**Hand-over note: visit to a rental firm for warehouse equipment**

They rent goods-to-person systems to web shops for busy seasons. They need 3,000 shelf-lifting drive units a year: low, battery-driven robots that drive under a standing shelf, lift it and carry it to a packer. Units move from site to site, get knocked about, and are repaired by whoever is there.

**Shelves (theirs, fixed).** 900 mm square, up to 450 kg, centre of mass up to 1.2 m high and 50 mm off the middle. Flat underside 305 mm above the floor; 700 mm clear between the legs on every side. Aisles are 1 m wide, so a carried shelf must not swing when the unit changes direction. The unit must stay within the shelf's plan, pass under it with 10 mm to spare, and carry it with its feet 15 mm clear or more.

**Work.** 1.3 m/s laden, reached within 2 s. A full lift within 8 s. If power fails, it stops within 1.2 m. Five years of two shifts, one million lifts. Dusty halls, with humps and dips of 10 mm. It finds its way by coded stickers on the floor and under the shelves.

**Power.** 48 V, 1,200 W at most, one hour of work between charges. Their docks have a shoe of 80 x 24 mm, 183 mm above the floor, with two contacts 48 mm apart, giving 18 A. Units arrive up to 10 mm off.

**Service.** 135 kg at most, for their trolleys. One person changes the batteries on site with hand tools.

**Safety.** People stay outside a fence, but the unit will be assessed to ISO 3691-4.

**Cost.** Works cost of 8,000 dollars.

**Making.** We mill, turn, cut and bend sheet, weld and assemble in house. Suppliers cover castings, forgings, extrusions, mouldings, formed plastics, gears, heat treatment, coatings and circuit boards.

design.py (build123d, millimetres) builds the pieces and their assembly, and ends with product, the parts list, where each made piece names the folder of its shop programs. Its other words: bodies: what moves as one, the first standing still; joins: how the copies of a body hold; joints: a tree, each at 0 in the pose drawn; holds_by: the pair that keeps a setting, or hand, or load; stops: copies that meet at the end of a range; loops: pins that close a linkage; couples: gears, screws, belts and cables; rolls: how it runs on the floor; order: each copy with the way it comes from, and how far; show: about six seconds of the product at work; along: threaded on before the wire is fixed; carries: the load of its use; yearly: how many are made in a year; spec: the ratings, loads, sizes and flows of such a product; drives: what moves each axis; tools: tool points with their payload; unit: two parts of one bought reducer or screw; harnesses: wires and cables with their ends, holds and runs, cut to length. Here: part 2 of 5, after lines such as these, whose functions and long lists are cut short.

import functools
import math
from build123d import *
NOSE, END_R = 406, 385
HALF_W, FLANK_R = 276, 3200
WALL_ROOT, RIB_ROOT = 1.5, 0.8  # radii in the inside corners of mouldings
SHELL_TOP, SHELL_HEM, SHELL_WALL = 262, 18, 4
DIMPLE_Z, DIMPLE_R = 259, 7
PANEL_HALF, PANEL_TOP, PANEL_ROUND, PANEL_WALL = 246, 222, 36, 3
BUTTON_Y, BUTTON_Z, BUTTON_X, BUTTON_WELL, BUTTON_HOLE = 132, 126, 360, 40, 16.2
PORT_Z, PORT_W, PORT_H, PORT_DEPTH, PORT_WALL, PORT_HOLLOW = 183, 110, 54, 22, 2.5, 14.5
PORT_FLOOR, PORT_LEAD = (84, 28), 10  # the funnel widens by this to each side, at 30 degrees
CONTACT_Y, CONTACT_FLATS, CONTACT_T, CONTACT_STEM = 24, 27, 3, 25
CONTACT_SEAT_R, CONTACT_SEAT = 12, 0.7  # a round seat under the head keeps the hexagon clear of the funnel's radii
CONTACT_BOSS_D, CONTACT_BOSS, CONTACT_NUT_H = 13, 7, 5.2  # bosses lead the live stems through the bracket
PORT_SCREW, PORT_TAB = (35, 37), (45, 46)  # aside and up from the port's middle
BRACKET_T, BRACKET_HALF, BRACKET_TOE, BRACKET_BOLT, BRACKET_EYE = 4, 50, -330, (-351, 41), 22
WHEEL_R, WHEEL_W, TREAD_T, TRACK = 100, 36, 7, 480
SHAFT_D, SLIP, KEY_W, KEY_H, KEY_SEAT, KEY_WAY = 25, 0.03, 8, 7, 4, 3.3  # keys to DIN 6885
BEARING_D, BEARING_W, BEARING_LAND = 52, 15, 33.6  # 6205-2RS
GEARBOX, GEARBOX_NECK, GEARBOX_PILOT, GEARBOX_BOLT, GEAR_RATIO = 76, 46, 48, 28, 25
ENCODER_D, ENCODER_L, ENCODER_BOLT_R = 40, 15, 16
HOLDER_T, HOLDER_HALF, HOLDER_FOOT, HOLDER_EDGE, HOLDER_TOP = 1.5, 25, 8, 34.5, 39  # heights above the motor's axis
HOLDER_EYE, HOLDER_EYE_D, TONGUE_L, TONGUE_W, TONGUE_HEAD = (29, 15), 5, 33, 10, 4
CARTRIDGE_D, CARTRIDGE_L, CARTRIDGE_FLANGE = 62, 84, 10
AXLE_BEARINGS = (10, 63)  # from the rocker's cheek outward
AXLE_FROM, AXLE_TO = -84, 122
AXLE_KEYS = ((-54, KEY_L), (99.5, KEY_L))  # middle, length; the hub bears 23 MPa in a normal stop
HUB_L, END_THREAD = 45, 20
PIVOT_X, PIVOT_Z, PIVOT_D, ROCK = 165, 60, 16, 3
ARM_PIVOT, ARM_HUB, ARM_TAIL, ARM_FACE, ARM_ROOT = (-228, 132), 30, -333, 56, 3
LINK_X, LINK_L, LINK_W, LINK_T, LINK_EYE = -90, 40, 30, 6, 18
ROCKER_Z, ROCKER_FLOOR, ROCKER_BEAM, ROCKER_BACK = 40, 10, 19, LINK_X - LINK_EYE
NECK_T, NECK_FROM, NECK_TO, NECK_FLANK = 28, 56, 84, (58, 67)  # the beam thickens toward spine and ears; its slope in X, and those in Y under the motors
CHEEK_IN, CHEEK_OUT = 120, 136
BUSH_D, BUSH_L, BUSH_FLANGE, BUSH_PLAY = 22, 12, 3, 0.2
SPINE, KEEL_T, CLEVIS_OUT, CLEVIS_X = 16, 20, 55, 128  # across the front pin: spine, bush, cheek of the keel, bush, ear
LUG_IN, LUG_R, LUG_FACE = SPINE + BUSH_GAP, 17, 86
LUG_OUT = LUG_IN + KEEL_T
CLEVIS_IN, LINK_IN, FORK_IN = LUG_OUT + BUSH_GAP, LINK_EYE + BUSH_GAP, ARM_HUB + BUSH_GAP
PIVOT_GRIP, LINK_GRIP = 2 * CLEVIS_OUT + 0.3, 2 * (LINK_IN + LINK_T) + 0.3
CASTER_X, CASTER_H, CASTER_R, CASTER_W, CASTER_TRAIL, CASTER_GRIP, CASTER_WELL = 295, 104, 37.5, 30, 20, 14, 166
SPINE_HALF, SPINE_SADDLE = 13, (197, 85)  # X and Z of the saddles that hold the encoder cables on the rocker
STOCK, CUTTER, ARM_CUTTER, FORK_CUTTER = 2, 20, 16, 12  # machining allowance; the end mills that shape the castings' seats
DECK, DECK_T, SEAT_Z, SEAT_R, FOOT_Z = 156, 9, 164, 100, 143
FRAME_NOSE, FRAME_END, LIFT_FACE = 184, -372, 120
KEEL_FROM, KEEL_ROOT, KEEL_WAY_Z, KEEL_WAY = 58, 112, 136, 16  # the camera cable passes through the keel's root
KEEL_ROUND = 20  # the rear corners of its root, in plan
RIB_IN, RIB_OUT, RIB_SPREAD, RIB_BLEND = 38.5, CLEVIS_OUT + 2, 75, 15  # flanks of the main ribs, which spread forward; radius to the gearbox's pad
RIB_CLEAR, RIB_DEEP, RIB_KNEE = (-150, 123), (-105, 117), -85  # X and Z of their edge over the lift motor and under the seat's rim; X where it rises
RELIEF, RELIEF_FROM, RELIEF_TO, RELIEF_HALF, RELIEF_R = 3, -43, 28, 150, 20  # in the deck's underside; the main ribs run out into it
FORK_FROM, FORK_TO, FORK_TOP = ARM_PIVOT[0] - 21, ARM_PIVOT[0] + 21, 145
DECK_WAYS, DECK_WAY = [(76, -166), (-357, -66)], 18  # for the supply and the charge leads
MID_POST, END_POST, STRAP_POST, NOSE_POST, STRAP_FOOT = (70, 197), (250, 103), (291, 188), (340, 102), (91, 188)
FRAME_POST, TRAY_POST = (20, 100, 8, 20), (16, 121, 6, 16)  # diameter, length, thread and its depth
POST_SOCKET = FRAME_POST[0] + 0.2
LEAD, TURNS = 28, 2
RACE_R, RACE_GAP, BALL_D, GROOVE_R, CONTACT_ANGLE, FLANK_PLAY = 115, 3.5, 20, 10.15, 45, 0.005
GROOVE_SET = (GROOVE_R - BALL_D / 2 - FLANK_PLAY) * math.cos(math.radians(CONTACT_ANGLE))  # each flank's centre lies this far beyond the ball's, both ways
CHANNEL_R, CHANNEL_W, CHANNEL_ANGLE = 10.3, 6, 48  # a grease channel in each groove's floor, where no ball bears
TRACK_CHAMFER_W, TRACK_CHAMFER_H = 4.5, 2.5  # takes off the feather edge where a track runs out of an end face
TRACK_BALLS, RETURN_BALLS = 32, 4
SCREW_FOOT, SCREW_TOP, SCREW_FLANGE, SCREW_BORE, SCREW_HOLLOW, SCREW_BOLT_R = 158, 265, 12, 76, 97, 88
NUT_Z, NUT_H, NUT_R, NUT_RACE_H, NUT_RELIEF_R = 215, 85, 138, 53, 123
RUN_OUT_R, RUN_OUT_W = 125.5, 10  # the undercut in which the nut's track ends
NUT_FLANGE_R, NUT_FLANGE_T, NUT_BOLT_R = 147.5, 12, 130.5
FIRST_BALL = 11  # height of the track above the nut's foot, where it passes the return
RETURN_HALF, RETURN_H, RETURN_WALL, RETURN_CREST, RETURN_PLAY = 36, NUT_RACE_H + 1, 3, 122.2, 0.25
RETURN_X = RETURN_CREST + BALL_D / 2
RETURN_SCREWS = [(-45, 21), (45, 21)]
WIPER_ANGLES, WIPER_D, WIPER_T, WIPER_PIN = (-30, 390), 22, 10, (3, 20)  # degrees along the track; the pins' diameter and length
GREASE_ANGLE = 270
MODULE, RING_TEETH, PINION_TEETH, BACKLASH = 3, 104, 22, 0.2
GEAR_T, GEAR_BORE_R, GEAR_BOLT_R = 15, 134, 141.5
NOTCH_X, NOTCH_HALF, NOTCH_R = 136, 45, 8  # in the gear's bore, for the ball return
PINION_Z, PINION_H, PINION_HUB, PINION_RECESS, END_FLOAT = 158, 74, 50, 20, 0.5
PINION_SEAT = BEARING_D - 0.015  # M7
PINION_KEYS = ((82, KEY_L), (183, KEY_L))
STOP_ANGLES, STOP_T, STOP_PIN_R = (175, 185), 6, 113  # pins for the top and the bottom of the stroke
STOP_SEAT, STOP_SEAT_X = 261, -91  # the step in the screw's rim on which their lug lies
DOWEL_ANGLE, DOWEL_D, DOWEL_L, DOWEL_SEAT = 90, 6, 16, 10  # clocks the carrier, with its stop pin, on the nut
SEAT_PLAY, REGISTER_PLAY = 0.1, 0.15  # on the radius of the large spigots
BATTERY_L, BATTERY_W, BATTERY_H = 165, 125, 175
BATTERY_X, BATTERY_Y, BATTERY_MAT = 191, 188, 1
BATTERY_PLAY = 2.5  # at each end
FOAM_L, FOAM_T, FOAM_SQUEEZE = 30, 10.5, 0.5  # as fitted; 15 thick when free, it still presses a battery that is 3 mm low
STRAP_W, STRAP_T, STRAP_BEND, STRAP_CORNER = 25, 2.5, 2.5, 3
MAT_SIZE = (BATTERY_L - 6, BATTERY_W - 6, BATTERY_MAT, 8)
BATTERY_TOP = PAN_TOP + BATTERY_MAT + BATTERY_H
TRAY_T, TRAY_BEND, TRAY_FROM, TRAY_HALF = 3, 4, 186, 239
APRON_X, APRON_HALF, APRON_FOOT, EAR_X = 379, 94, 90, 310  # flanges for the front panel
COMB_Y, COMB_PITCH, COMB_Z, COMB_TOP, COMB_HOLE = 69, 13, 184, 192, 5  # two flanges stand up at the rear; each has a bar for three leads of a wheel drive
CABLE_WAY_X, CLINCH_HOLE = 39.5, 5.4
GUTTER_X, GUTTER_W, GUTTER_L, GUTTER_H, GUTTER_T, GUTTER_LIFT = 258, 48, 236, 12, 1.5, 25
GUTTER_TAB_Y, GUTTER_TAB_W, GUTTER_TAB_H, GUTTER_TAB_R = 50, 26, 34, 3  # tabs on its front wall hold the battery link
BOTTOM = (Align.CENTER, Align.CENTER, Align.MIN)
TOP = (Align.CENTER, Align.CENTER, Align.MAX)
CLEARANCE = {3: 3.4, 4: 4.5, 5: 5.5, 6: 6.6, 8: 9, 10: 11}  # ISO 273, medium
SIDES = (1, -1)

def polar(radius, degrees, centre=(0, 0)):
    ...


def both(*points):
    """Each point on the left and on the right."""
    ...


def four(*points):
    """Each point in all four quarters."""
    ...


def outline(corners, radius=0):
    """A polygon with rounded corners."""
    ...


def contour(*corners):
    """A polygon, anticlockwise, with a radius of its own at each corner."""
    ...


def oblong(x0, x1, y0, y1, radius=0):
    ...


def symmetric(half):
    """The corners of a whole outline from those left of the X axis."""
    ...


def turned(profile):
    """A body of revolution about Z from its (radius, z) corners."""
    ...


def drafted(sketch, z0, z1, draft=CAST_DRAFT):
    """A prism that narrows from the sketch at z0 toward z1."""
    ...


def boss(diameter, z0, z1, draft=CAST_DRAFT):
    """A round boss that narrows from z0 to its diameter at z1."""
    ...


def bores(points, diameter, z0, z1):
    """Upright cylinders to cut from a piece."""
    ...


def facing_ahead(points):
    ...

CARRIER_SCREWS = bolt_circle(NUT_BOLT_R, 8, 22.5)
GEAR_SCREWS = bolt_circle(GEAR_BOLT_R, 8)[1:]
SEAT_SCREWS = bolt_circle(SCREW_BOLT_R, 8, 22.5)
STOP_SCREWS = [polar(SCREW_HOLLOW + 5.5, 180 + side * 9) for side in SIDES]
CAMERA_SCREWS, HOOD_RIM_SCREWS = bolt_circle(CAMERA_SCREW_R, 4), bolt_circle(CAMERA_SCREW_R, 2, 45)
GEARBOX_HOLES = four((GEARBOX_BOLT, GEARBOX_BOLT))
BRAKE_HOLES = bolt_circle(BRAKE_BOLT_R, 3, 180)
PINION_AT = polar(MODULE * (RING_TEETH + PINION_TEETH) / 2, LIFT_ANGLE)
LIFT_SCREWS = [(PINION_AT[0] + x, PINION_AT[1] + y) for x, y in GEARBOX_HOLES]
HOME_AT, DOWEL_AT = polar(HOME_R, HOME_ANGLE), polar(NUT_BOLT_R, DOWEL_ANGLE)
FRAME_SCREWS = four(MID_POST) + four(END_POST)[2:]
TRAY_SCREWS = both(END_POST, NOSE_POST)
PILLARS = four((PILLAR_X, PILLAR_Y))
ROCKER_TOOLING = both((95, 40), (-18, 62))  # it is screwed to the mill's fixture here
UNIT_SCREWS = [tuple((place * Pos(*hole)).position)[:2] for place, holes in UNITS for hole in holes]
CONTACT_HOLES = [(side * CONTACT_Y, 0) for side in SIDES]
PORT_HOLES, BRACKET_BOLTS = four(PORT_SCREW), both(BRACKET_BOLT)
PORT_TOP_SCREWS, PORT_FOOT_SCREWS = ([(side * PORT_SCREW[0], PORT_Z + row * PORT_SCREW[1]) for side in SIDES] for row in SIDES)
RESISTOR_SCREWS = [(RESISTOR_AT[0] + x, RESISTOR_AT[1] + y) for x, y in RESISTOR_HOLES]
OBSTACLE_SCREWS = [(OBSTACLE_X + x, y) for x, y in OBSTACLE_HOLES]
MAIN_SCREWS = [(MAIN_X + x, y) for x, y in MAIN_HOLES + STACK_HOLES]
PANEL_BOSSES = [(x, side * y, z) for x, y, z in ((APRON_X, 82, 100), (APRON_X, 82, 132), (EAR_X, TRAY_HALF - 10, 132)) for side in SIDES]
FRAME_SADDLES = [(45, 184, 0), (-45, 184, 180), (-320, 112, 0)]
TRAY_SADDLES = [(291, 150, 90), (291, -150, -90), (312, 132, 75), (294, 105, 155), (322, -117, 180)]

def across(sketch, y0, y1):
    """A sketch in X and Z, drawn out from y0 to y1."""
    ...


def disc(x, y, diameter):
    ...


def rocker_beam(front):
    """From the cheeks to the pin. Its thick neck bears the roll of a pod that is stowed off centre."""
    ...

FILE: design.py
def rocker_casting():
    floor, half, pad = ROCKER_Z + ROCKER_FLOOR, GEARBOX / 2, CASTER_H + CASTER_GRIP
    knee, tip, front = CASTER_X - 80, CASTER_X + 34, PIVOT_X + 18
    cheek = outline([(-70, 0), (-62, 104), (-half, WHEEL_R + half), (half + 2, WHEEL_R + half), (52, 88), (54, 0)], 6)
    spine = outline([(96, ROCKER_Z), (100, 61), (PIVOT_X, 112), (knee, 132), (tip, pad - 2), (tip, CASTER_H + 1), (knee + 40, CASTER_H + 1), (knee, 82),
                     (knee, ROCKER_Z)])
    ear = contour((100, ROCKER_Z, 0), (front + 2, ROCKER_Z, 0), (front, PIVOT_Z + 15, 12), (PIVOT_X - 4, PIVOT_Z + 15, 8),
                  (PIVOT_X - 11, ROCKER_Z + NECK_T, 6), (102, ROCKER_Z + NECK_T, 0))
    with BuildPart() as rocker:
        # Left half: the cheek for gearbox and cartridge, and the ear for the pin
        add(drafted(oblong(-64, 60, CHEEK_IN - 3.5, CHEEK_OUT + 3.5, 3), ROCKER_Z, DECK, 1) & across(cheek, 0, HALF_W))
        add(drafted(oblong(90, knee, CLEVIS_IN - 3, CLEVIS_OUT + 3), ROCKER_Z, DECK, 1) & across(ear, 0, HALF_W))
        mirror(about=Plane.XZ)
        add(drafted(oblong(-63, 30, -CHEEK_OUT, CHEEK_OUT, 8), ROCKER_Z, floor))
        add(drafted(oblong(-68, -56, -CHEEK_OUT + 1, CHEEK_OUT - 1, 3), ROCKER_Z, WHEEL_R, 1))
        add(rocker_beam(front - 1))
        # Spine from the pin to the front caster, and the lug for the link
        add(drafted(oblong(90, tip - 14, -SPINE_HALF, SPINE_HALF, 3), ROCKER_Z, DECK, 1) & across(spine, -HALF_W, HALF_W))
        add(drafted(oblong(PIVOT_X - 20, PIVOT_X + 20, -SPINE - 3, SPINE + 3, 3), ROCKER_Z, PIVOT_Z + 18))
        add(drafted(oblong(knee + 30, tip, -34, 34, 16), CASTER_H - STOCK, pad + STOCK))
        add(drafted(oblong(ROCKER_BACK - 3, -60, -LINK_EYE - 3, LINK_EYE + 3, 3), ROCKER_Z, PIVOT_Z + LINK_EYE - 1))
        add(drafted(oblong(-40, 40, -40, 40, 20), ROCKER_Z + ROCKER_BEAM + 1, ROCKER_Z - 1, 2), mode=Mode.SUBTRACT)
    return rocker.part


def rocker_slots():
    """What is milled from above on the left side: from and to in X and in Y, the floor, and the cutter."""
    return [(-GEARBOX / 2 - 4 - CUTTER / 2, 80, CHEEK_IN - CUTTER, CHEEK_IN, ROCKER_Z + ROCKER_BEAM + 1, CUTTER),
            (CLEVIS_X, PIVOT_X + 42, SPINE, CLEVIS_IN, ROCKER_Z - 0.3, CUTTER),
            (PIVOT_X - 24, PIVOT_X + 42, CLEVIS_OUT, CLEVIS_OUT + CUTTER, ROCKER_Z - 0.3, CUTTER),
            (ROCKER_BACK - 16, LINK_X + 21.5, LINK_EYE, LINK_EYE + FORK_CUTTER, ROCKER_Z - 0.3, FORK_CUTTER)]


def spine_saddle_places():
    """On the drafted flanks of the spine, with X up."""
    x, z = SPINE_SADDLE
    return [Plane((x, side * SPINE_HALF, ROCKER_Z), (0, 0, 1), (0, side, 0)).location * Rot(0, 1, 0) * Pos(z - ROCKER_Z, 0) for side in SIDES]


def make_rocker():
    seat, pad = GEARBOX / 2 + 4, CASTER_H + CASTER_GRIP
    with BuildPart() as rocker:
        add(rocker_casting())
        for side in SIDES:
            for x0, x1, y0, y1, floor, cutter in rocker_slots():
                extrude(Plane.XY.offset(floor) * oblong(x0, x1, side * y0, side * y1, cutter / 2 - 0.001), amount=DECK, mode=Mode.SUBTRACT)
            add(across(oblong(-seat, seat + 25, WHEEL_R - seat, DECK + CUTTER, CUTTER / 2), side * CHEEK_OUT, side * (CHEEK_OUT + 6)), mode=Mode.SUBTRACT)
            holes = [disc(0, WHEEL_R, GEARBOX_PILOT), *[disc(x, WHEEL_R + z, CLEARANCE[8]) for x, z in GEARBOX_HOLES]]
            add([across(hole, side * (CHEEK_IN - 1), side * HALF_W) for hole in holes], mode=Mode.SUBTRACT)
        add([across(disc(x, PIVOT_Z, size), -CHEEK_IN / 2, CHEEK_IN / 2) for x, size in ((PIVOT_X, PIVOT_D), (LINK_X, BUSH_D))], mode=Mode.SUBTRACT)
        add(bores(ROCKER_TOOLING, CLEARANCE[6], ROCKER_Z, ROCKER_Z + NECK_T), mode=Mode.SUBTRACT)
        add(bores([(CASTER_X, 0)], 38, pad, DECK), mode=Mode.SUBTRACT)
        add(across(oblong(CASTER_X - 42, NOSE, CASTER_H - CUTTER, CASTER_H, CUTTER / 2 - 0.001), -40, 40), mode=Mode.SUBTRACT)
        split(bisect_by=Plane.YZ.offset(ROCKER_BACK), keep=Keep.TOP)
        add(bores([(CASTER_X, 0)], 16.5, CASTER_H - 1, DECK), mode=Mode.SUBTRACT)
        with Locations(*spine_saddle_places()):
            add(bores([(0, 0)], 4, -8, 1), mode=Mode.SUBTRACT)
    return rocker.part


def arm_heading(rock):
    """The direction from the arm's pin to its eye, seen from the right, with the rocker at that angle."""
    foot = polar(PIVOT_X - LINK_X, 180 - rock, (PIVOT_X, PIVOT_Z))
    reach, apart = math.dist(ARM_PIVOT, (LINK_X, PIVOT_Z + LINK_L)), math.dist(ARM_PIVOT, foot)
    return math.degrees(math.atan2(foot[1] - ARM_PIVOT[1], foot[0] - ARM_PIVOT[0]) + math.acos((reach**2 + apart**2 - LINK_L**2) / (2 * reach * apart)))


def arm_casting():
    """Seen from the right, with its Y up. The nose runs on from the hub's underside, and arches over the lift motor."""
    (x, z), eye, foot, pad = ARM_PIVOT, PIVOT_Z + LINK_L, CASTER_H - 3, CASTER_H + CASTER_GRIP + 3
    tail = contour((ARM_TAIL - 3, foot, 3), (x - 28, foot, 20), (x + 18, z - 11, 17), (x + 18, z + 18, 17), (x - 15, z + 18, 17),
                   (22 - CASTER_X, pad, 10), (-19 - CASTER_X, pad, 7), (-20 - CASTER_X, 142, 3), (ARM_TAIL - 3, 142, 3))
    nose = contour((x - 5, z - 20, 2), (-195, 127.5, 40), (-152, 127.5, 30), (LINK_X - 8, eye - LINK_EYE, 17), (LINK_X + LINK_EYE, eye - LINK_EYE, 17),
                   (LINK_X + LINK_EYE, eye + 7, 17), (-98, 139, 5), (-124, 139, 10), (-160, z + 17, 40), (x - 5, z + 17, 2))
    with BuildPart() as arm:
        add(drafted(tail, 0, ARM_HUB + STOCK))
        add(drafted(nose, 0, LINK_EYE + STOCK))
        fillet(arm.edges(Select.NEW).group_by(Axis.Z)[-1], ARM_ROOT)
        mirror(about=Plane.XY)
    return arm.part


def arm_cuts():
    """What is milled across the arm: the faces for the caster and its nut, the gate, and two stops that meet the deck at the ends of the travel."""
    under, pad, radius = DECK - DECK_T, CASTER_H + CASTER_GRIP, ARM_CUTTER / 2 + 0.5
    stops = [oblong(x0, x1, under, under + CUTTER, radius).rotate(Axis((*ARM_PIVOT, 0), (0, 0, 1)), arm_heading(0) - arm_heading(rock))
             for x0, x1, rock in ((-130, -80, ROCK), (ARM_TAIL - 14, -CASTER_X, -ROCK))]
    return [oblong(ARM_TAIL - 14, 42 - CASTER_X, CASTER_H - CUTTER, CASTER_H, radius), oblong(-23 - CASTER_X, 23 - CASTER_X, pad, DECK, radius),
            oblong(ARM_TAIL - CUTTER, ARM_TAIL, CASTER_H - 12, DECK, radius), *stops]


ARM_EYES = [(ARM_PIVOT, ARM_HUB), ((LINK_X, PIVOT_Z + LINK_L), LINK_EYE)]  # middle, half the width


def make_caster_arm():
    with BuildPart() as arm:
        add(arm_casting())
        for cut in arm_cuts():
            extrude(cut, amount=2 * ARM_HUB, both=True, mode=Mode.SUBTRACT)
        for at, half in ARM_EYES:
            add([bores([at], ARM_FACE, side * half, side * (half + 2 * STOCK)) for side in SIDES], mode=Mode.SUBTRACT)
            add(bores([at], BUSH_D, -half, half), mode=Mode.SUBTRACT)
        add(across(disc(-CASTER_X, 0, 16.5), CASTER_H - 1, DECK), mode=Mode.SUBTRACT)
    return arm.part


def link_outline():
    with BuildSketch() as flat:
        SlotCenterToCenter(LINK_L, LINK_W, rotation=90)
    return flat.sketch


def make_link_plate():
    with BuildPart() as link:
        extrude(link_outline(), amount=LINK_T)
        add(bores(both((0, LINK_L / 2)), PIVOT_D, 0, LINK_T), mode=Mode.SUBTRACT)
    return link.part


def frame_casting():
    under, (px, py), (ax, az) = DECK - DECK_T, PINION_AT, ARM_PIVOT
    end, keel_y, foot = FRAME_END - STOCK, LUG_OUT + 3.5, PIVOT_Z - LUG_R
    front = [(FRAME_NOSE, keel_y + 2), (104, keel_y + 2), (104, 216), (-104, 216)]
    left = [(-104, 122), (-146, 86), (-150, 62), (-222, 62), (-234, 120), (-282, 120), (-292, 156), (-346, 156), (end, 70)]
    right = [(end, -70), (-346, -156), (-292, -156), (-282, -121), (-104, -121)] + [(x, -y) for x, y in front[::-1]]
    keel = contour((KEEL_FROM, DECK, 0), (KEEL_FROM + 2, 118, 10), (KEEL_ROOT + 8, 92, 40), (PIVOT_X - 10, foot, LUG_R - 1),
                   (PIVOT_X + LUG_R - 1, foot, LUG_R - 1), (FRAME_NOSE - 0.5, DECK, 0))
    fork = contour((ax - 22, DECK - 1, 0), (ax - 16, az - LUG_R, 14), (ax + 16, az - LUG_R, 14), (ax + 22, DECK - 1, 0))
    main_plan = outline([(ax - 30, RIB_IN), (0, RIB_IN), (0, RIB_SPREAD), (RIB_CLEAR[0], RIB_OUT), (ax - 30, RIB_OUT)], 3)
    main_side = outline([(FRAME_END, DECK), (FRAME_END, RIB_CLEAR[1]), RIB_CLEAR, RIB_DEEP, (0, RIB_DEEP[1]), (0, DECK)])
    relief = contour((RIB_KNEE, RIB_DEEP[1], 0), (NOSE, RIB_DEEP[1], 0), (NOSE, under + RELIEF, 0), (RELIEF_FROM, under + RELIEF, RELIEF_R))
    ribs = [(oblong(-342, ax - 20, 43, 53, 3), 137), (oblong(-100, -90, 45, 168, 3), 126), (oblong(-346, -338, 40, 128, 3), 138)]
    with BuildPart() as frame:
        add(drafted(oblong(ax - 30, ax + 30, FORK_IN - 2.5, CLEVIS_OUT + 2.5), DECK, 100, 1) & across(fork, 0, HALF_W))
        add(drafted(main_plan, DECK - 1, RIB_DEEP[1]) & across(main_side, 0, HALF_W))
        for rib, depth in ribs:
            add(drafted(rib, DECK - 1, depth))
        mirror(about=Plane.XZ)
        # The keel is solid at its root, and cored out to two cheeks round the rocker's spine
        add(drafted(oblong(KEEL_FROM - 1, NOSE, -keel_y, keel_y, KEEL_ROUND), DECK - 1, foot - 5, 1) & across(keel, -HALF_W, HALF_W))
        add(across(oblong(KEEL_ROOT, NOSE, 0, under + 4), STOCK - LUG_IN, LUG_IN - STOCK), mode=Mode.SUBTRACT)
        add(drafted(contour(*[(x, y, 2 if x == FRAME_NOSE else 8) for x, y in front + left + right]), DECK, under))
        add(across(oblong(PIVOT_X - 12, NOSE, 0, SEAT_Z), STOCK - LUG_IN, LUG_IN - STOCK), mode=Mode.SUBTRACT)
        add(drafted(oblong(end + 0.2, end + 18, -50, 50, 3), DECK - 1, 136))
        add(drafted(oblong(px - 40, px + 40, py - 40, py + 40, 10), DECK - 1, LIFT_FACE - STOCK))
        fillet(frame.edges().sort_by_distance((px + 40, -RIB_OUT - 3, (LIFT_FACE + under) / 2))[0], RIB_BLEND)
        with Locations(*FRAME_SCREWS):
            add(boss(28, DECK - 1, FOOT_Z - 4))
        add(boss(2 * (SEAT_R + STOCK), DECK, SEAT_Z + STOCK))
        # Room for the wheel gearboxes to rise, for the caster arm, for the floor camera and for the pinion shaft
        add(drafted(oblong(FRAME_END, RELIEF_TO, -RELIEF_HALF, RELIEF_HALF, 6), RIB_DEEP[1], DECK, 2) & across(relief, -HALF_W, HALF_W), mode=Mode.SUBTRACT)
        add(drafted(oblong(ax - 24, -117, -ARM_HUB, ARM_HUB, 4), under - 1, DECK + 1), mode=Mode.SUBTRACT)
        add(turned([(0, 130), (53, 130), (52, DECK), (52.5, SEAT_Z + 4), (0, SEAT_Z + 4)]), mode=Mode.SUBTRACT)
        with Locations(PINION_AT):
            add(boss(GEARBOX_PILOT - 8, LIFT_FACE - 4, DECK + 1, draft=2), mode=Mode.SUBTRACT)
    return frame.part


def frame_threads():
    """Tapped holes of the frame: places, thread, and the face they start on."""
    return [(SEAT_SCREWS, 8, SEAT_Z), (CAMERA_SCREWS, 4, SEAT_Z), (four(STRAP_FOOT) + BRACKET_BOLTS, 6, DECK),
            (UNIT_SCREWS + [saddle[:2] for saddle in FRAME_SADDLES], 4, DECK), ([HOME_AT], 12, DECK)]


def frame_slots():
    """What is milled from below on the left side, at the keel and at the fork: from and to in X and in Y, the floor, and the cutter."""
    return [(KEEL_ROOT - 10, FRAME_NOSE + 22, LUG_OUT, LUG_OUT + CUTTER, LUG_FACE, CUTTER),
            (KEEL_ROOT - 10, FRAME_NOSE + 22, LUG_IN - CUTTER, LUG_IN, LUG_FACE, CUTTER),
            (FORK_FROM - 8, FORK_TO + 8, FORK_IN - FORK_CUTTER, FORK_IN, DECK + 0.3, FORK_CUTTER),
            (FORK_FROM, FORK_TO - 4, CLEVIS_OUT, CLEVIS_OUT + FORK_CUTTER, FORK_TOP, FORK_CUTTER)]


def make_main_frame():
    with BuildPart() as frame:
        add(frame_casting())
        # Seat and spigot for the lift screw
        add(turned([(0, SEAT_Z), (SEAT_R - 0.8, SEAT_Z), (SEAT_R - SEAT_PLAY, SEAT_Z - 0.8), (SEAT_R - SEAT_PLAY, DECK + 1),
                    (SEAT_R + 9, DECK + 1), (SEAT_R + 9, SEAT_Z + 9), (0, SEAT_Z + 9)]), mode=Mode.SUBTRACT)
        # Lift gearbox face, its pilot, and the pinion's bearing seat
        with Locations((*PINION_AT, LIFT_FACE - 3 * STOCK)):
            add(plate(GEARBOX + 8, GEARBOX + 8, 3 * STOCK, CUTTER / 2), mode=Mode.SUBTRACT)
        cuts = [([PINION_AT], GEARBOX_PILOT, LIFT_FACE, DECK), ([PINION_AT], PINION_SEAT, DECK - BEARING_W, DECK),
                (LIFT_SCREWS, CLEARANCE[8], LIFT_FACE, DECK), (LIFT_SCREWS, 15, DECK - 9, DECK), (DECK_WAYS, DECK_WAY, FOOT_Z, DECK),
                (FRAME_SCREWS, POST_SOCKET, LIFT_FACE, FOOT_Z), (FRAME_SCREWS, CLEARANCE[8], FOOT_Z, DECK), (PILLARS[2:], CLEARANCE[6], FOOT_Z, DECK)]
        for cut in cuts + [(places, thread, FOOT_Z, top) for places, thread, top in frame_threads()]:
            add(bores(*cut), mode=Mode.SUBTRACT)
        # Keel and fork, with the seats of their pins
        for x0, x1, y0, y1, floor, cutter in frame_slots():
            for side in SIDES:
                extrude(oblong(x0, x1, side * y0, side * y1, cutter / 2 - 0.001), amount=floor, mode=Mode.SUBTRACT)
        add([across(hole, -CLEVIS_OUT - 1, CLEVIS_OUT + 1) for hole in (disc(PIVOT_X, PIVOT_Z, BUSH_D), disc(*ARM_PIVOT, PIVOT_D))], mode=Mode.SUBTRACT)
        with Locations(Plane.YZ):
            add(bores([(0, KEEL_WAY_Z)], KEEL_WAY, KEEL_FROM, KEEL_ROOT), mode=Mode.SUBTRACT)
        # Face for the charge port
        add(across(oblong(FRAME_END - 9, FRAME_END, 120, SEAT_Z), -HALF_W, HALF_W), mode=Mode.SUBTRACT)
        with Locations(Plane.YZ.offset(FRAME_END)):
            add(bores(PORT_FOOT_SCREWS, 4, 0, 10), mode=Mode.SUBTRACT)
    return frame.part


def pin_profile(grip):
    """The seat under the head is pressed in, so that the pin turns in its bushes only."""
    radius, seat = (PIVOT_D - SLIP) / 2, (PIVOT_D + 0.03) / 2  # r6
    return [(0, 4), (9.5, 4), (10, 3.5), (10, 0), (seat, 0), (seat, 1 - LINK_T), (radius, -LINK_T), (radius, -grip - 2.4), (radius - 0.8, -grip - 3.2),
            (0, -grip - 3.2)]

def headed_pin(grip):
    with BuildPart() as pin:
        add(turned(pin_profile(grip)))
        add(turned([(7.6, -grip), (9, -grip), (9, -grip - 1.1), (7.6, -grip - 1.1)]), mode=Mode.SUBTRACT)  # DIN 471 groove
    return pin.part


def make_pivot_pin():
    return headed_pin(PIVOT_GRIP)


def make_link_pin():
    return headed_pin(LINK_GRIP)


PILLAR_L = DIMPLE_Z - SHELL_WALL - DECK
PILLAR = (14, PILLAR_L, 6, 16)


def tapped_post(diameter, length, thread, depth):
    with BuildPart() as post:
        Cylinder(diameter / 2, length, align=BOTTOM)
        chamfer(post.edges().filter_by(GeomType.CIRCLE), 0.5)
        for z in (0, length - depth):
            add(bores([(0, 0)], thread, z, z + depth), mode=Mode.SUBTRACT)
    return post.part


def make_shell_pillar():
    return tapped_post(*PILLAR)


def make_frame_post():
    return tapped_post(*FRAME_POST)


def make_tray_post():
    return tapped_post(*TRAY_POST)


STRAP_SPAN, STRAP_RISE = BATTERY_L / 2 + BATTERY_PLAY, BATTERY_TOP + FOAM_T - FOAM_SQUEEZE - DECK
STRAP_TIP, STRAP_HOLE, STRAP_END = 47, STRAP_POST[0] - BATTERY_X, 10


def make_battery_strap():
    """One holds each end of a battery down, from whose middle it is measured; the drum comes down between them."""
    reach = STRAP_HOLE + STRAP_END
    with BuildPart() as strap:
        with BuildSketch(Plane.XZ) as section:
            add(outline([(STRAP_TIP, STRAP_RISE), (STRAP_SPAN, STRAP_RISE), (STRAP_SPAN, 0), (reach, 0), (reach, STRAP_T),
                         (STRAP_SPAN + STRAP_T, STRAP_T), (STRAP_SPAN + STRAP_T, STRAP_RISE + STRAP_T), (STRAP_TIP, STRAP_RISE + STRAP_T)]))
            for corner, outer in (((STRAP_SPAN, STRAP_RISE), 0), ((STRAP_SPAN + STRAP_T, STRAP_T), 0),
                                  ((STRAP_SPAN, 0), 1), ((STRAP_SPAN + STRAP_T, STRAP_RISE + STRAP_T), 1)):
                fillet(section.vertices().sort_by_distance(corner)[0], STRAP_BEND + outer * STRAP_T)
        extrude(amount=STRAP_W / 2, both=True)
        ends = strap.edges().filter_by(Axis.Z).group_by(Axis.X)
        fillet(ends[0] + ends[-1], STRAP_CORNER)
        add(bores([(STRAP_HOLE, 0)], 7.5, -1, STRAP_T), mode=Mode.SUBTRACT)
    return strap.part


def plate(length, width, thickness, radius, holes=(), diameter=0):
    """A flat rectangle with round corners and holes, standing on z = 0."""
    with BuildPart() as body:
        with BuildSketch():
            RectangleRounded(length, width, radius)
            if holes:
                with Locations(*holes):
                    Circle(diameter / 2, mode=Mode.SUBTRACT)
        extrude(amount=thickness)
    return body.part


def make_battery_mat():
    return plate(*MAT_SIZE)


BUTTON_TAB_X = BUTTON_X - PANEL_WALL  # this flange takes the blow on the stop button
TRAY_FLANGES = [(APRON_X, -APRON_HALF, APRON_HALF, APRON_FOOT), (BUTTON_TAB_X, BUTTON_Y - 22, BUTTON_Y + 22, BUTTON_Z - 20),
                (EAR_X, TRAY_HALF - 20, TRAY_HALF, 122), (EAR_X, -TRAY_HALF, 20 - TRAY_HALF, 122)]  # front face, from and to in Y, foot
FLANGE_HOLES = [*[(point, 5) for point in PANEL_BOSSES], ((BUTTON_TAB_X, BUTTON_Y, BUTTON_Z), BUTTON_HOLE + 0.8)]
COMB_X, COMB_FROM, COMB_TO = TRAY_FROM - TRAY_BEND - TRAY_T, COMB_Y - 1.5 * COMB_PITCH, COMB_Y + 1.5 * COMB_PITCH  # rear face and edges
COMB_HOLES = [(side * COMB_Y + k * COMB_PITCH / 2, COMB_Z) for side in SIDES for k in SIDES]


def tray_outline():
    """The flat of the tray, up to where each bend starts."""
    half = [(348, 154), (318, 162), (301, 203), (301, TRAY_HALF), (279, TRAY_HALF), (279, 114), (238, 114), (232, 94), (TRAY_FROM, 94)]
    with BuildSketch() as flat:
        add(outline(symmetric(half), 5))
        add([oblong(STRAP_POST[0], x - TRAY_T - TRAY_BEND, y0, y1) for x, y0, y1, _ in TRAY_FLANGES])
    return flat.sketch


CLINCH_NUTS = OBSTACLE_SCREWS + [saddle[:2] for saddle in TRAY_SADDLES]
TRAY_HOLES, TRAY_HOLE_D = TRAY_SCREWS + both(STRAP_POST) + PILLARS[:2], 7


def angle_section(x, z, toe, top, thickness, radius):
    """A sheet that is bent up at the rear, in X and Z, from its heel."""
    return contour((x, z, radius + thickness), (toe, z, 0), (toe, z + thickness, 0), (x + thickness, z + thickness, radius), (x + thickness, top, 0), (x, top, 0))


def make_electronics_tray():
    under = DECK - TRAY_T
    with BuildPart() as tray:
        extrude(Plane.XY.offset(under) * tray_outline(), amount=TRAY_T)
        for x, y0, y1, foot in TRAY_FLANGES:
            root = x - TRAY_T - TRAY_BEND - 1
            with BuildSketch(mode=Mode.PRIVATE) as flange:
                add(outline([(root, DECK), (x, DECK), (x, foot), (x - TRAY_T, foot), (x - TRAY_T, under), (root, under)]))
                fillet(flange.vertices().sort_by_distance((x - TRAY_T, under))[0], TRAY_BEND)
                fillet(flange.vertices().sort_by_distance((x, DECK))[0], TRAY_BEND + TRAY_T)
            add(across(flange.sketch, y0, y1))
        comb = angle_section(COMB_X, under, TRAY_FROM + 1, COMB_TOP, TRAY_T, TRAY_BEND)
        add([across(comb, COMB_FROM, COMB_TO), across(comb, -COMB_TO, -COMB_FROM)])
        fillet(tray.edges().filter_by(Axis.X).group_by(Axis.Z)[-1], TRAY_BEND)
        with Locations(Plane.YZ.offset(COMB_X)):
            add(bores(COMB_HOLES, COMB_HOLE, 0, TRAY_T), mode=Mode.SUBTRACT)
        for places, diameter in ((TRAY_HOLES, TRAY_HOLE_D), (CLINCH_NUTS, CLINCH_HOLE), (MAIN_SCREWS + RESISTOR_SCREWS, 3)):
            add(bores(places, diameter, under, DECK), mode=Mode.SUBTRACT)
        for point, diameter in FLANGE_HOLES:
            with Locations(*facing_ahead([point])):
                Cylinder(diameter / 2, TRAY_T, align=TOP, mode=Mode.SUBTRACT)
    return tray.part


GUTTER_HOLES = both((END_POST[0] - GUTTER_X, END_POST[1]))
GUTTER_TABS = [(side * GUTTER_TAB_Y - GUTTER_TAB_W / 2, side * GUTTER_TAB_Y + GUTTER_TAB_W / 2) for side in SIDES]


def make_drip_gutter():
    """It lies under the gap round the drum, and leads what falls through past both sides of the main board."""
    half = GUTTER_W / 2
    with BuildPart() as gutter:
        with BuildSketch(Plane.XZ):
            add(contour((-half, 0, 2 * GUTTER_T), (half, 0, 2 * GUTTER_T), (half, GUTTER_H, 0), (-half, GUTTER_H, 0)))
            add(oblong(GUTTER_T - half, half - GUTTER_T, GUTTER_T, 2 * GUTTER_H, GUTTER_T), mode=Mode.SUBTRACT)
        extrude(amount=GUTTER_L / 2, both=True)
        with BuildSketch(Plane.YZ.offset(half)):
            add([oblong(*tab, GUTTER_H / 2, GUTTER_TAB_H, GUTTER_TAB_R) for tab in GUTTER_TABS])
        extrude(amount=-GUTTER_T)
        add(bores(GUTTER_HOLES, TRAY_HOLE_D, 0, GUTTER_T), mode=Mode.SUBTRACT)
    return gutter.part


def port_funnel(wall=0):
    """The room that leads the charger's shoe in, grown by a wall; its foot keeps the contacts from turning."""
    width, height = PORT_FLOOR
    with BuildPart() as funnel:
        for z, grow in ((PORT_WALL - wall, -0.1), (2 * PORT_WALL, 0), (PORT_DEPTH, PORT_LEAD)):
            with BuildSketch(Plane.XY.offset(z)):
                RectangleRounded(width + 2 * (grow + wall), height + 2 * (grow + wall), 4 + wall)
        loft(ruled=True)
        fillet(funnel.edges().group_by(Axis.Z)[0], WALL_ROOT + wall)
    return funnel.part


def port_hollow():
    """Cored out from the back, between funnel and skirt."""
    x, y = PORT_W / 2 - PORT_WALL, PORT_H / 2 - PORT_WALL
    with BuildPart() as hollow:
        add(drafted(oblong(-x, x, -y, y, 5), -1, PORT_HOLLOW, 1))
        add(port_funnel(PORT_WALL), mode=Mode.SUBTRACT)
        fillet(hollow.edges().group_by(Axis.Z)[-1], PORT_WALL / 2)
    return hollow.part


def make_charge_port():
    """Z points to the rear, Y up, from the middle of its back."""
    x, y = PORT_TAB
    with BuildPart() as port:
        add(drafted(oblong(-PORT_W / 2, PORT_W / 2, -PORT_H / 2, PORT_H / 2, 7), 0, PORT_DEPTH, 1))
        add(drafted(oblong(-x, x, -y, y, 5), 0, PORT_WALL, 1))
        fillet(port.edges(Select.NEW).filter_by(Axis.X), WALL_ROOT)
        add([port_funnel(), port_hollow()], mode=Mode.SUBTRACT)
        with Locations(*CONTACT_HOLES):
            add(boss(CONTACT_BOSS_D, 0, -CONTACT_BOSS))
        fillet(port.edges(Select.LAST).filter_by(GeomType.CIRCLE).group_by(Axis.Z)[1], WALL_ROOT)
        add(bores(CONTACT_HOLES, CLEARANCE[6], -CONTACT_BOSS, PORT_WALL), mode=Mode.SUBTRACT)
        add(bores(PORT_HOLES, 5, 0, PORT_WALL), mode=Mode.SUBTRACT)
    return port.part


BRACKET_TOP, BRACKET_HOLE = PORT_Z + PORT_TAB[1], 7


def make_port_bracket():
    """The whole floor of the port's funnel lies on it."""
    with BuildPart() as bracket:
        add(across(angle_section(FRAME_END, DECK, BRACKET_TOE, BRACKET_TOP, BRACKET_T, BRACKET_T), -BRACKET_HALF, BRACKET_HALF))
        fillet(bracket.edges().filter_by(Axis.X).group_by(Axis.Z)[-1] + bracket.edges().filter_by(Axis.Z).group_by(Axis.X)[-1], BRACKET_T)
        add(bores(BRACKET_BOLTS, BRACKET_HOLE, DECK, DECK + BRACKET_T), mode=Mode.SUBTRACT)
        with Locations(Plane.YZ.offset(FRAME_END)):
            add(bores([(y, PORT_Z) for y, _ in CONTACT_HOLES], BRACKET_EYE, 0, BRACKET_T), mode=Mode.SUBTRACT)
            add(bores(PORT_TOP_SCREWS, 4, 0, BRACKET_T), mode=Mode.SUBTRACT)
    return bracket.part


def contact_profile():
    """The M6 stem, from its tip to the relief under the head."""
    return [(2.3, -CONTACT_STEM), (3, 0.7 - CONTACT_STEM), (3, -2), (2.3, -2), (2.3, 0)]


def make_charge_contact():
    """Head and stem are one piece; the cable's lug is clamped between two nuts."""
    with BuildPart() as contact:
        with Locations((0, 0, CONTACT_SEAT)):
            add(hexagon(CONTACT_FLATS, CONTACT_T - CONTACT_SEAT))
        add(turned([(0, -CONTACT_STEM), *contact_profile(), (CONTACT_SEAT_R, 0), (CONTACT_SEAT_R, CONTACT_SEAT), (0, CONTACT_SEAT)]))
    return contact.part


# ---------------------------------------------------------------- wheel drives

def keyway(length):
    """The keyway of a hub, toward +X."""
    with BuildPart() as way:
        Box(SHAFT_D / 2 + KEY_WAY, KEY_W, 2 * length, align=(Align.MIN, Align.CENTER, Align.CENTER))
    return way.part


def key_place(z):
    return Plane((SHAFT_D / 2 - KEY_SEAT, 0, z), (0, 0, 1), (1, 0, 0)).location


def keyed_shaft(profile, keys):
    """A shaft with key seats toward +X and an M8 thread in its upper end."""
    top = profile[0][1]
    with BuildPart() as shaft:
        add(turned(profile))
        for z, length in keys:
            with BuildSketch(key_place(z)):
                SlotOverall(length, KEY_W)
            extrude(amount=KEY_H, mode=Mode.SUBTRACT)
        add(bores([(0, 0)], 8, top - END_THREAD, top), mode=Mode.SUBTRACT)
    return shaft.part


SLIP_R, PRESS_R = (SHAFT_D - SLIP) / 2, (SHAFT_D + 0.01) / 2  # hubs slide on; bearing seats are k6


def axle_profile():
    inner, outer = AXLE_BEARINGS
    return [(0, AXLE_TO), (SLIP_R - 1, AXLE_TO), (SLIP_R, AXLE_TO - 1), (SLIP_R, outer + BEARING_W), (PRESS_R, outer + BEARING_W - 1),
            (PRESS_R, outer), (15.5, outer), (15.5, inner + BEARING_W), (PRESS_R, inner + BEARING_W), (PRESS_R, inner + 1),
            (SLIP_R, inner), (SLIP_R, AXLE_FROM + 1), (SLIP_R - 1, AXLE_FROM), (0, AXLE_FROM)]


def make_wheel_axle():
    return keyed_shaft(axle_profile(), AXLE_KEYS)


def cartridge_casting():
    barrel = CARTRIDGE_D / 2
    with BuildPart() as casting:
        add(drafted(oblong(-GEARBOX / 2, GEARBOX / 2, -GEARBOX / 2, GEARBOX / 2, 10), -STOCK, CARTRIDGE_FLANGE + STOCK, 2))
        add(boss(2 * barrel + 2, 0, CARTRIDGE_L + STOCK))
        add(boss(GEARBOX_PILOT + 2 * STOCK, -STOCK, -14, draft=2))
        add(turned([(0, -15), (17.5, -15), (17, -STOCK), (23, CARTRIDGE_L + 3), (0, CARTRIDGE_L + 3)]), mode=Mode.SUBTRACT)
    return casting.part


def cartridge_profiles():
    """Outside and inside, from the wheel's end to the spigot."""
    barrel, pilot, seat = CARTRIDGE_D / 2, (GEARBOX_PILOT - SLIP) / 2, BEARING_D / 2
    outside = [(barrel - 1, CARTRIDGE_L), (barrel, CARTRIDGE_L - 1), (barrel, CARTRIDGE_FLANGE + 1), (barrel + 1, CARTRIDGE_FLANGE),
               (52, CARTRIDGE_FLANGE), (52, 0), (pilot, 0), (pilot, -7), (pilot - 1, -8)]
    inside = [(seat + 1, CARTRIDGE_L), (seat, CARTRIDGE_L - 1), (seat, AXLE_BEARINGS[0]), (20, AXLE_BEARINGS[0]), (20, -8)]
    return outside, inside


CIRCLIP_Z = AXLE_BEARINGS[1] + BEARING_W + 0.2


def make_bearing_cartridge():
    outside, inside = cartridge_profiles()
    with BuildPart() as cartridge:
        add(cartridge_casting())
        add(turned(outside + inside[::-1]), mode=Mode.INTERSECT)
        add(bores([(0, 0)], 55, CIRCLIP_Z, CIRCLIP_Z + 2.15), mode=Mode.SUBTRACT)  # DIN 472 groove
        add(bores(GEARBOX_HOLES, CLEARANCE[8], 0, CARTRIDGE_FLANGE), mode=Mode.SUBTRACT)
    return cartridge.part


HUB_FROM = CHEEK_OUT + AXLE_BEARINGS[1] + BEARING_W - TRACK / 2  # along the axle, from the middle of the wheel


def hub_casting():
    rim, edge, low, high = WHEEL_R - TREAD_T, WHEEL_W / 2, HUB_FROM - STOCK, HUB_FROM + HUB_L + STOCK
    with BuildPart() as hub:
        with BuildSketch(Plane.XZ) as section:
            add(outline([(10, low), (21, low), (22, -4), (rim - 7, -4), (rim - 6, -edge), (rim - 0.7, -edge), (rim, 0),
                         (rim - 0.7, edge), (rim - 6, edge), (rim - 7, 4), (22, 4), (21.5, high), (10, high), (9.3, 0)]))
            fillet([corner for corner in section.vertices() if abs(abs(corner.Y) - 4) < 0.1], 4)
        revolve(axis=Axis.Z)
    return hub.part


def make_wheel_hub():
    bore, end = SHAFT_D / 2, HUB_FROM + HUB_L
    with BuildPart() as hub:
        add(hub_casting())
        # The nose bears on the inner ring of the outer bearing only
        add(turned([(0, HUB_FROM - 5), (24, HUB_FROM - 5), (24, HUB_FROM + 8), (16.5, HUB_FROM + 8), (16.5, HUB_FROM), (bore + 0.5, HUB_FROM),
                    (bore, HUB_FROM + 0.5), (bore, end), (24, end), (24, end + 5), (0, end + 5)]), mode=Mode.SUBTRACT)
        add(keyway(HUB_L), mode=Mode.SUBTRACT)
    return hub.part


def make_wheel_tread():
    rim, edge = WHEEL_R - TREAD_T, WHEEL_W / 2
    with BuildPart() as tread:
        with BuildSketch(Plane.XZ) as section:
            add(outline([(rim, 0), (rim - 0.7, -edge), (WHEEL_R - 0.3, -edge), (WHEEL_R, 0), (WHEEL_R - 0.3, edge), (rim - 0.7, edge)]))
            fillet(section.vertices().group_by(Axis.X)[-2], 5)
        revolve(axis=Axis.Z)
    return tread.part


def holder_face(top):
    """The upright of a lead holder, with its tongue as far as that height."""
    with BuildSketch() as flat:
        add(oblong(HOLDER_FOOT, HOLDER_EDGE, -HOLDER_HALF, HOLDER_HALF, 3))
        add(oblong(HOLDER_FOOT, top, -TONGUE_W / 2, TONGUE_W / 2))
        Circle(ENCODER_D / 2 + 0.5, mode=Mode.SUBTRACT)
        for places, diameter in ((BRAKE_HOLES[1:], CLEARANCE[3]), (both(HOLDER_EYE), HOLDER_EYE_D)):
            with Locations(*places):
                Circle(diameter / 2, mode=Mode.SUBTRACT)
    return flat.sketch


def tongue_head(tip):
    return oblong(tip - TONGUE_HEAD, tip, -TONGUE_W / 2 - 3, TONGUE_W / 2 + 3, HOLDER_T)


def make_lead_holder():
    """It sits under two screws of a wheel drive's brake, with X up. The motor's lead is tied on its tongue, the brake's through an eye."""
    heel = HOLDER_TOP - HOLDER_T
    with BuildPart() as holder:
        extrude(holder_face(HOLDER_EDGE), amount=HOLDER_T)
        with BuildSketch(Plane.XZ):
            add(contour((HOLDER_EDGE, 0, 0), (heel, 0, HOLDER_T), (heel, -TONGUE_L, 0), (HOLDER_TOP, -TONGUE_L, 0), (HOLDER_TOP, HOLDER_T, 2 * HOLDER_T),
                        (HOLDER_EDGE, HOLDER_T, 0)))
        extrude(amount=TONGUE_W / 2, both=True)
        extrude(Plane((heel, 0, 0), (0, 0, -1), (1, 0, 0)) * tongue_head(TONGUE_L), amount=HOLDER_T)
    return holder.part


# ---------------------------------------------------------------- lift

def ball_track(radius, first, count):
    """Turns of a gothic-arch groove, from the height at which the lowest one crosses +X. A ball touches both of its flanks."""
    with BuildPart() as turn:
        with BuildLine():
            path = Helix(LEAD, LEAD, radius)
        with BuildSketch(Plane.XZ):
            with BuildLine():
                ends = [(radius + side * math.sqrt(GROOVE_R**2 - GROOVE_SET**2), 0) for side in SIDES]
                for side in SIDES:
                    ThreePointArc(ends[0], (radius, side * (GROOVE_R - GROOVE_SET)), ends[1])
            make_face()
            with Locations(Location((radius, 0), math.copysign(90, radius - RACE_R))):
                Trapezoid(CHANNEL_W + 2 * CHANNEL_R * math.tan(math.radians(CHANNEL_ANGLE / 2)), CHANNEL_R, 90 - CHANNEL_ANGLE / 2, align=(Align.CENTER, Align.MIN))
        sweep(path=path, is_frenet=True)
    return [Pos(0, 0, first + k * LEAD) * turn.part for k in range(count)]


SCREW_FIRST_TURN = NUT_Z + FIRST_BALL - 3 * LEAD


def track_place(angle, radius):
    """Level with the track, that far along it, in the nut's coordinates: Z runs outward, Y up."""
    return Location((0, 0, FIRST_BALL + LEAD * angle / 360), angle) * Pos(radius, 0, 0) * Plane.YZ.location


def grease_place(radius):
    return Pos(0, 0, NUT_Z) * track_place(GREASE_ANGLE, radius)


def wiper_pin_places(radius):
    """A pin stands on each side of each felt wiper, from the lowest to the highest."""
    half = math.degrees((WIPER_T + WIPER_PIN[0]) / 2 / RACE_R)
    return [track_place(angle + side * half, radius) for angle in WIPER_ANGLES for side in (-1, 1)]


def screw_hollow():
    """The screw's inside, from its top down to the flange's bore."""
    flange = SEAT_Z + SCREW_FLANGE
    return [(SCREW_HOLLOW, SCREW_TOP), (SCREW_HOLLOW, flange + 1.5), (SCREW_HOLLOW - 1.5, flange), (SCREW_BORE, flange)]


def screw_land():
    """The screw's outside, from its top down to its foot."""
    outer = RACE_R - RACE_GAP
    return [(outer - TRACK_CHAMFER_W, SCREW_TOP), (outer, SCREW_TOP - TRACK_CHAMFER_H), (outer, SCREW_FOOT + TRACK_CHAMFER_H), (outer - TRACK_CHAMFER_W, SCREW_FOOT)]


def make_lift_screw():
    """The fixed, inner ring of the ball screw. With four points of contact the one row of balls also bears the pod's tilting moment.

    The track is packed with lithium grease, NLGI 2. A nipple under the centre cover feeds its channel.
    """
    with BuildPart() as screw:
        add(turned([(SCREW_BORE, SEAT_Z), (SEAT_R, SEAT_Z), (SEAT_R, SCREW_FOOT), *screw_land()[::-1], *screw_hollow()]).rotate(Axis.Z, 100))
        extrude(Plane.XY.offset(STOP_SEAT) * oblong(-NUT_R, STOP_SEAT_X, -NUT_R, NUT_R), amount=STOP_T, mode=Mode.SUBTRACT)
        for turn in ball_track(RACE_R + GROOVE_SET, SCREW_FIRST_TURN, 5):
            add(turn, mode=Mode.SUBTRACT, clean=False)
        add(bores(SEAT_SCREWS, CLEARANCE[8], SEAT_Z - 1, SEAT_Z + SCREW_FLANGE + 1), mode=Mode.SUBTRACT, clean=False)
        add(bores(STOP_SCREWS, 5, STOP_SEAT - 12, STOP_SEAT + 1), mode=Mode.SUBTRACT, clean=False)
        with Locations(grease_place(SCREW_HOLLOW)):
            add(bores([(0, 0)], 6, -1, BALL_D / 2), mode=Mode.SUBTRACT, clean=False)
    return screw.part


def nut_profiles():
    """Outside and inside of the nut, from its foot upward."""
    flange, run_out, land = GEAR_T + NUT_FLANGE_T, NUT_RACE_H + RUN_OUT_W, RACE_R + RACE_GAP
    outside = [(GEAR_BORE_R - 1, 0), (GEAR_BORE_R - REGISTER_PLAY, 1), (GEAR_BORE_R - REGISTER_PLAY, GEAR_T), (NUT_FLANGE_R, GEAR_T),
               (NUT_FLANGE_R, flange), (NUT_R - REGISTER_PLAY, flange), (NUT_R - REGISTER_PLAY, NUT_H - 1), (NUT_R - 1, NUT_H)]
    inside = [(land + TRACK_CHAMFER_W, 0), (land, TRACK_CHAMFER_H), (land, NUT_RACE_H - TRACK_CHAMFER_H), (land + TRACK_CHAMFER_W, NUT_RACE_H),
              (RUN_OUT_R, NUT_RACE_H), (RUN_OUT_R, run_out), (NUT_RELIEF_R, run_out), (NUT_RELIEF_R, NUT_H)]
    return outside, inside


def stop_pin_place(index, z):
    """Z runs outward along the stop pin, from its inner end."""
    return Location((0, 0, z), STOP_ANGLES[index]) * Pos(STOP_PIN_R, 0, 0) * Plane.YZ.location


STOP_Z = STOP_SEAT + STOP_T / 2 + 1


def make_lift_nut():
    """The outer ring, which turns and rises with the head."""
    outside, inside = nut_profiles()
    with BuildPart() as nut:
        add(turned(outside + inside[::-1]).rotate(Axis.Z, 10))
        add(bores(GEAR_SCREWS, 6, GEAR_T, GEAR_T + NUT_FLANGE_T), mode=Mode.SUBTRACT)
        add(bores(CARRIER_SCREWS, 6, NUT_H - 15, NUT_H), mode=Mode.SUBTRACT)
        add(bores([DOWEL_AT], DOWEL_D, NUT_H - DOWEL_SEAT - 2, NUT_H), mode=Mode.SUBTRACT)
        # Flat and window for the ball return
        extrude(Plane.YZ.offset(RETURN_X) * oblong(-NUT_R, NUT_R, GEAR_T - 1, RETURN_H), amount=NUT_R, mode=Mode.SUBTRACT)
        extrude(Plane.YZ.offset(SEAT_R) * oblong(-RETURN_HALF, RETURN_HALF, -10, RETURN_H, 5), amount=NUT_R, mode=Mode.SUBTRACT)
        with Locations(Plane.YZ.offset(RETURN_X)):
            add(bores(RETURN_SCREWS, 4, -8.5, 0), mode=Mode.SUBTRACT)
        with Locations(stop_pin_place(0, STOP_Z - NUT_Z)):
            Cylinder(4, 40, align=BOTTOM, mode=Mode.SUBTRACT)
        with Locations(*wiper_pin_places(STOP_PIN_R)):
            Cylinder(WIPER_PIN[0] / 2, 40, align=BOTTOM, mode=Mode.SUBTRACT)
        *turns, last = ball_track(RACE_R - GROOVE_SET, FIRST_BALL - LEAD, 3)
        for turn in (*turns, last.split(Plane.XY.offset(NUT_RACE_H + RUN_OUT_W / 2), Keep.BOTTOM)):
            add(turn, mode=Mode.SUBTRACT, clean=False)
    return nut.part


def make_track_wiper():
    """Oiled felt that fills the track beyond each end of the circuit: it keeps dust out and grease in."""
    with BuildPart() as wiper:
        Cylinder(WIPER_D / 2, WIPER_T, align=BOTTOM)
    return wiper.part


RETURN_ANGLE = math.degrees(math.asin(RETURN_HALF / RACE_R))
RETURN_FALL = LEAD * (1 - RETURN_ANGLE / 180)
RETURN_BEND = (4 * RETURN_HALF**2 + RETURN_FALL**2) / (4 * RETURN_FALL)  # of the S that leads the balls back one turn
RETURN_RISE = RETURN_CREST - polar(RACE_R, RETURN_ANGLE)[0]
RETURN_HUMP = (RETURN_HALF**2 + RETURN_RISE**2) / (2 * RETURN_RISE)  # of the hump that lifts them over the screw's land


def return_point(y):
    """The centre of a ball in the return, in the nut's coordinates."""
    fallen = RETURN_BEND - math.sqrt(RETURN_BEND**2 - (RETURN_HALF - abs(y)) ** 2)
    return (RETURN_CREST - RETURN_HUMP + math.sqrt(RETURN_HUMP**2 - y**2), y, FIRST_BALL + LEAD / 2 - math.copysign(RETURN_FALL / 2 - fallen, y))


def ball_centres():
    """Evenly spaced round the circuit: along the track, then back through the return."""
    lane = Edge.make_spline([Vector(return_point(y)) for y in range(-RETURN_HALF, RETURN_HALF + 1, 4)])
    turn = math.hypot(2 * math.pi * RACE_R, LEAD)
    pitch = (turn * (1 - RETURN_ANGLE / 180) + lane.length) / (TRACK_BALLS + RETURN_BALLS)
    track, back = ([0.5 + (k - (count - 1) / 2) * pitch / length for k in range(count)] for count, length in ((TRACK_BALLS, turn), (RETURN_BALLS, lane.length)))
    return [(*polar(RACE_R, 360 * share), FIRST_BALL + LEAD * share) for share in track] + [tuple(lane @ share) for share in back]


def return_lane(half, x0, x1):
    """The S of the ball return, that much to each side at x0, and drafted toward x1."""
    low, high = return_point(RETURN_HALF)[2], return_point(-RETURN_HALF)[2]
    with BuildPart() as lane:
        for x, width in ((x0, half), (x1, half - abs(x1 - x0) * math.tan(math.radians(0.8)))):
            with BuildSketch(Plane.YZ.offset(x)):
                with BuildLine():
                    Line((-RETURN_HALF - 2, high), (-RETURN_HALF, high))
                    RadiusArc((-RETURN_HALF, high), (0, (low + high) / 2), RETURN_BEND)
                    RadiusArc((0, (low + high) / 2), (RETURN_HALF, low), -RETURN_BEND)
                    Line((RETURN_HALF, low), (RETURN_HALF + 2, low))
                    offset(amount=width)
                make_face()
        loft(ruled=True)
    return lane.part


def return_hump(beyond):
    return bores([(RETURN_CREST - RETURN_HUMP, 0)], 2 * (RETURN_HUMP + BALL_D / 2 + beyond), -10, RETURN_H + 10)


def return_pocket():
    """The hollow behind the lane, which keeps the wall even."""
    mouth, floor, half = RETURN_X + 2 * RETURN_WALL, SEAT_R + 5, RETURN_HALF - RETURN_WALL
    with BuildPart() as pocket:
        add(return_lane(BALL_D / 2 + 0.15, mouth, floor))
        extrude(Plane.YZ.offset(mouth) * oblong(-half, half, -20, NUT_H), amount=floor - mouth, taper=0.8, mode=Mode.INTERSECT)
        add(return_hump(RETURN_PLAY + RETURN_WALL), mode=Mode.SUBTRACT)
        fillet(pocket.edges().filter_by_position(Axis.X, floor, mouth - 1), WALL_ROOT)
    return pocket.part


def return_room(half, x0, x1):
    """The room in which the balls cross back, round in the corners of its floor."""
    with BuildPart() as room:
        add(return_lane(half, x0, x1))
        add(return_hump(RETURN_PLAY), mode=Mode.INTERSECT)
        fillet(room.faces().filter_by(GeomType.CYLINDER).sort_by(SortBy.AREA)[-1].edges(), WALL_ROOT)
    return room.part


def make_ball_return():
    back, lane, half, inner = RETURN_X + RETURN_WALL, BALL_D / 2 + 0.45, RETURN_HALF - 0.15, SEAT_R + 6
    ear, top = RETURN_SCREWS[1][0] + 7, RETURN_H - 0.5
    window = contour((-half, -1, 1), (half, -1, 1), (half, top, 5), (-half, top, 5))
    with BuildPart() as guide:
        add(return_lane(lane + 2.6, back, inner))
        extrude(Plane.YZ.offset(RETURN_X) * oblong(-NUT_R, NUT_R, -NUT_H, NUT_H), amount=RETURN_WALL)
        fillet(guide.edges(Select.NEW).group_by(Axis.X)[0], WALL_ROOT)
        add(turned([(0, -10), (RACE_R - 1.5, -10), (RACE_R - 1.5, NUT_H), (0, NUT_H)]), mode=Mode.SUBTRACT)
        extrude(Plane.YZ.offset(back) * window, amount=inner - back, taper=0.6, mode=Mode.INTERSECT)
        with BuildSketch(Plane.YZ.offset(RETURN_X)):
            add(oblong(-ear, ear, GEAR_T + 0.5, GEAR_T + NUT_FLANGE_T + 3, 4))
            with Locations(*RETURN_SCREWS):
                Circle(CLEARANCE[4] / 2, mode=Mode.SUBTRACT)
        extrude(amount=RETURN_WALL)
        add(return_room(lane, inner - 1, back + 1), mode=Mode.SUBTRACT)
        add(return_pocket(), mode=Mode.SUBTRACT)
    return guide.part

def gear_outline(teeth):
    """Involute teeth of 20 degrees, one of them on +X."""
    pitch = MODULE * teeth / 2
    base, root, tip = pitch * math.cos(math.radians(20)), pitch - 1.25 * MODULE, pitch + MODULE

    def half_angle(radius):
        involute = [math.tan(a) - a for a in (math.acos(base / pitch), math.acos(min(base / radius, 1)))]
        return math.degrees((math.pi * MODULE / 2 - BACKLASH) / (2 * pitch) + involute[0] - involute[1])

    edges = []
    for k in range(teeth):
        middle = 360 * k / teeth
        flanks = [[polar(radius, middle + side * half_angle(radius)) for radius in (root, max(base, root), pitch, tip)] for side in SIDES]
        for flank in flanks:
            edges += [Edge.make_three_point_arc(*flank[1:])] + ([Edge.make_line(*flank[:2])] if base > root else [])
        edges += [Edge.make_line(flanks[0][3], flanks[1][3]), Edge.make_line(flanks[0][0], polar(root, middle + 360 / teeth - half_angle(root)))]
    return Face(Wire(edges))


def make_ring_gear():
    with BuildPart() as gear:
        extrude(gear_outline(RING_TEETH), amount=GEAR_T, dir=(0, 0, 1))
        Cylinder(GEAR_BORE_R, GEAR_T, align=BOTTOM, mode=Mode.SUBTRACT)
        extrude(oblong(0, NOTCH_X, -NOTCH_HALF, NOTCH_HALF, NOTCH_R), amount=GEAR_T, mode=Mode.SUBTRACT)
        add(bores(GEAR_SCREWS, CLEARANCE[6], 0, GEAR_T), mode=Mode.SUBTRACT)
        add(bores(GEAR_SCREWS, 11, 0, 6.5), mode=Mode.SUBTRACT)
    return gear.part


def make_lift_pinion():
    """Long enough to stay in mesh through the stroke."""
    with BuildPart() as pinion:
        extrude(gear_outline(PINION_TEETH), amount=PINION_H, dir=(0, 0, 1))
        add(turned([(0, 0), (SHAFT_D / 2 + 0.5, 0), (SHAFT_D / 2, 0.5), (SHAFT_D / 2, PINION_HUB),
                    (PINION_RECESS, PINION_HUB), (PINION_RECESS, PINION_H), (0, PINION_H)]), mode=Mode.SUBTRACT)
        add(keyway(PINION_H), mode=Mode.SUBTRACT)
    return pinion.part


def pinion_shaft_profile():
    top, foot = PINION_Z + PINION_HUB - 1, LIFT_FACE - GEARBOX - END_FLOAT
    return [(0, top), (SLIP_R - 1, top), (SLIP_R, top - 1), (SLIP_R, PINION_Z), (15.5, PINION_Z), (15.5, DECK), (PRESS_R, DECK),
            (PRESS_R, DECK - BEARING_W + 1), (SLIP_R, DECK - BEARING_W), (SLIP_R, foot + 1), (SLIP_R - 1, foot), (0, foot)]


def make_pinion_shaft():
    """A washer on its foot, under the gearbox, keeps it from climbing with the ring gear."""
    profile = pinion_shaft_profile()
    foot = profile[-1][1]
    with BuildPart() as shaft:
        add(keyed_shaft(profile, PINION_KEYS))
        add(bores([(0, 0)], 8, foot, foot + END_THREAD), mode=Mode.SUBTRACT)
    return shaft.part
